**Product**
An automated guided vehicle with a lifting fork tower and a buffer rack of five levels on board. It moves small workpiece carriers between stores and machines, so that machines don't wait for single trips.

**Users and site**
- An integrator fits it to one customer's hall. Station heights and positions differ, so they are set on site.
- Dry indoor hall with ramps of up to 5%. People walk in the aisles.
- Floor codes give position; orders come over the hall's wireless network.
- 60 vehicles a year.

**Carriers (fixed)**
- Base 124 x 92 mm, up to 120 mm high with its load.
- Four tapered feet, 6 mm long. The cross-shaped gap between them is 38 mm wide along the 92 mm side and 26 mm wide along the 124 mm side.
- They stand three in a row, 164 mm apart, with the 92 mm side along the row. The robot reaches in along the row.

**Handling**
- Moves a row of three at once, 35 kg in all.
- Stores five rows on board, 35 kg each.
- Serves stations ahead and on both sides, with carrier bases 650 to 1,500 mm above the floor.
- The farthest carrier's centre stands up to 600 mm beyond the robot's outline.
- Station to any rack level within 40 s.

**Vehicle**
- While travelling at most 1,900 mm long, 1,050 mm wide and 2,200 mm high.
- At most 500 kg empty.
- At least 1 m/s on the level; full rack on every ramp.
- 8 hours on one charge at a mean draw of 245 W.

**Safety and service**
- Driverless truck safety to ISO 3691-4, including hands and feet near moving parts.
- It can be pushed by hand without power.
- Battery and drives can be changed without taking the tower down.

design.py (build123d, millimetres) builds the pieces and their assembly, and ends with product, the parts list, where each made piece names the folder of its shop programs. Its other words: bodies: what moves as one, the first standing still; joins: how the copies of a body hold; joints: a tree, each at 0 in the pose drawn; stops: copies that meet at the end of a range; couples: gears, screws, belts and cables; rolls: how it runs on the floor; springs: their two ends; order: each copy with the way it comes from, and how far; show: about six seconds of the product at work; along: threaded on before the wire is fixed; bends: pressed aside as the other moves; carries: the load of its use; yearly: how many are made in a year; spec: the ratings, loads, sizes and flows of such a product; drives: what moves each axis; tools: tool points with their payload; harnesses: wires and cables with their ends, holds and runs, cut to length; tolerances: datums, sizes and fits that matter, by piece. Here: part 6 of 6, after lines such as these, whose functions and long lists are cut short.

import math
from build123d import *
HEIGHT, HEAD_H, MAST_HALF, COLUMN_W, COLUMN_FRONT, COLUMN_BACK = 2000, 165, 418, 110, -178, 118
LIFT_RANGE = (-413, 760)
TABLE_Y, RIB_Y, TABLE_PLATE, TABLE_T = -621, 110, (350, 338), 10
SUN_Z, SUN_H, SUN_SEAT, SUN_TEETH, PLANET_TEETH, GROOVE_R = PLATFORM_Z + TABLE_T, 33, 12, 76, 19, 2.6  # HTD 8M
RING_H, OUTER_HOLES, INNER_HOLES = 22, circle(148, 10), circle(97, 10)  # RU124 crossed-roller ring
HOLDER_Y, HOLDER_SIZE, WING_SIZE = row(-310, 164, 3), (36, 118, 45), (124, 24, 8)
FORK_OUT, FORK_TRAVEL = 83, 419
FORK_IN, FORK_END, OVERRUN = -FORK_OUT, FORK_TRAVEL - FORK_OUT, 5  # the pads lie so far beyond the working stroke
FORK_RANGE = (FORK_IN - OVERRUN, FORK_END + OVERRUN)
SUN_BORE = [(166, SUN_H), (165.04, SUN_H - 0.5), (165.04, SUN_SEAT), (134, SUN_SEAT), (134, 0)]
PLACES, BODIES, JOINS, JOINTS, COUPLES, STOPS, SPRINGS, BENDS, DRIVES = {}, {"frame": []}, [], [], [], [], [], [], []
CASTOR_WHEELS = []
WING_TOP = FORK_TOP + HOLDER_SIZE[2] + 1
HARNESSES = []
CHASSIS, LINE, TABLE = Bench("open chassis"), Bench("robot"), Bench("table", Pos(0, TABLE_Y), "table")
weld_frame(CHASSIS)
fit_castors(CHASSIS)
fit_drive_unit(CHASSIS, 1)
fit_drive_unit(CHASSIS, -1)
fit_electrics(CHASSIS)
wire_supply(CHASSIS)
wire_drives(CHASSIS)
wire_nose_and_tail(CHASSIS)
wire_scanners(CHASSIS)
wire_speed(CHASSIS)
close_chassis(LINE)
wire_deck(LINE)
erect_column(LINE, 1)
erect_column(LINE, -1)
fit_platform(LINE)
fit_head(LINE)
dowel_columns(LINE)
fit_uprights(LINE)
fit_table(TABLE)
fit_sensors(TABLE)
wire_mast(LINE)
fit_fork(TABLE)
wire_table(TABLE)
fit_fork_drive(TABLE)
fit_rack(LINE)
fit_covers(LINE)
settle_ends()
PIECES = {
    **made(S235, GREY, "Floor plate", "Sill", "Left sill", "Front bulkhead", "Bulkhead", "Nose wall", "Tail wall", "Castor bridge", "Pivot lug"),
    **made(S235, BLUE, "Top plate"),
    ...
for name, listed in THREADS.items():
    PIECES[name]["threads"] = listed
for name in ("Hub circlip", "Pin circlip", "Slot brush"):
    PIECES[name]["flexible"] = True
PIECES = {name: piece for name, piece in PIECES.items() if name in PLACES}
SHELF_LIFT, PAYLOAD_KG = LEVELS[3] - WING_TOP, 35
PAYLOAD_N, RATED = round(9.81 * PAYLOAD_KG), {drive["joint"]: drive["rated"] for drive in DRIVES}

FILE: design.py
product = {
    "name": "AGV with lifting fork tower",
    "yearly": 60,
    "pieces": PIECES,
    "bodies": BODIES,
    "joins": JOINS,
    "joints": JOINTS,
    "couples": COUPLES,
    "stops": STOPS,
    "springs": SPRINGS,
    "bends": BENDS,
    "drives": DRIVES,
    "tools": [{"on": "Holder bar-2", "at": [0, TABLE_Y - 2 * FORK_OUT + HOLDER_Y[1], WING_TOP], "payload_kg": PAYLOAD_KG}],
    "rolls": {"along": [0, -1, 0], "wheels": [["right wheel", "Drive tyre-1"], ["left wheel", "Drive tyre-2"], *CASTOR_WHEELS]},
    "carries": [{"on": ["Holder bar-1", "Holder bar-2", "Holder bar-3"], "newtons": PAYLOAD_N}, *({"on": [f"Shelf-{k}", f"Left shelf-{k}"], "newtons": PAYLOAD_N} for k in range(1, 6))],
    "harnesses": HARNESSES,
    "tolerances": {"Sun pulley": {"general": "ISO 2768-mK", "features": [{"at": [0, SUN_BORE[1][0] / 2, SUN_SEAT + RING_H / 2], "size": "H8"}]},
                   "together": [["Top plate", "Column foot"], ["Platform side bar", "Side arm"], ["Platform side bar", "Left side arm"],
                                ["Carriage plate", "Side arm"], ["Carriage plate", "Left side arm"]]},
    "order": CHASSIS.steps + LINE.steps,
    "show": [{"move": {"roll": 300, "fork": FORK_IN, "lift": -300}, "seconds": 1.2},
             {"move": {"fork": FORK_END}, "seconds": 0.9},
             {"move": {"lift": -254}, "seconds": 0.3},
             {"move": {"fork": FORK_IN}, "seconds": 0.8},
             {"move": {"lift": SHELF_LIFT + 34, "table": -180}, "seconds": 1.5},
             {"move": {"fork": FORK_END}, "seconds": 0.9},
             {"move": {"lift": SHELF_LIFT - 12}, "seconds": 0.3},
             {"move": {"fork": FORK_IN}, "seconds": 0.8}],
    "spec": {"size": [912, 1849, HEIGHT], "grams": 406000, "volts": 51.2, "watts": 245, "run_hours": 8,
             "work": [{"drive": "lift", "by": "motor", "out": "lift", "travel": LIFT_RANGE[1] - LIFT_RANGE[0], "newtons": PAYLOAD_N, "rated": RATED["lift"]},
                      {"drive": "fork", "by": "motor", "out": "fork top", "travel": FORK_RANGE[1] - FORK_RANGE[0], "newtons": 150, "rated": RATED["fork"]}]},
}
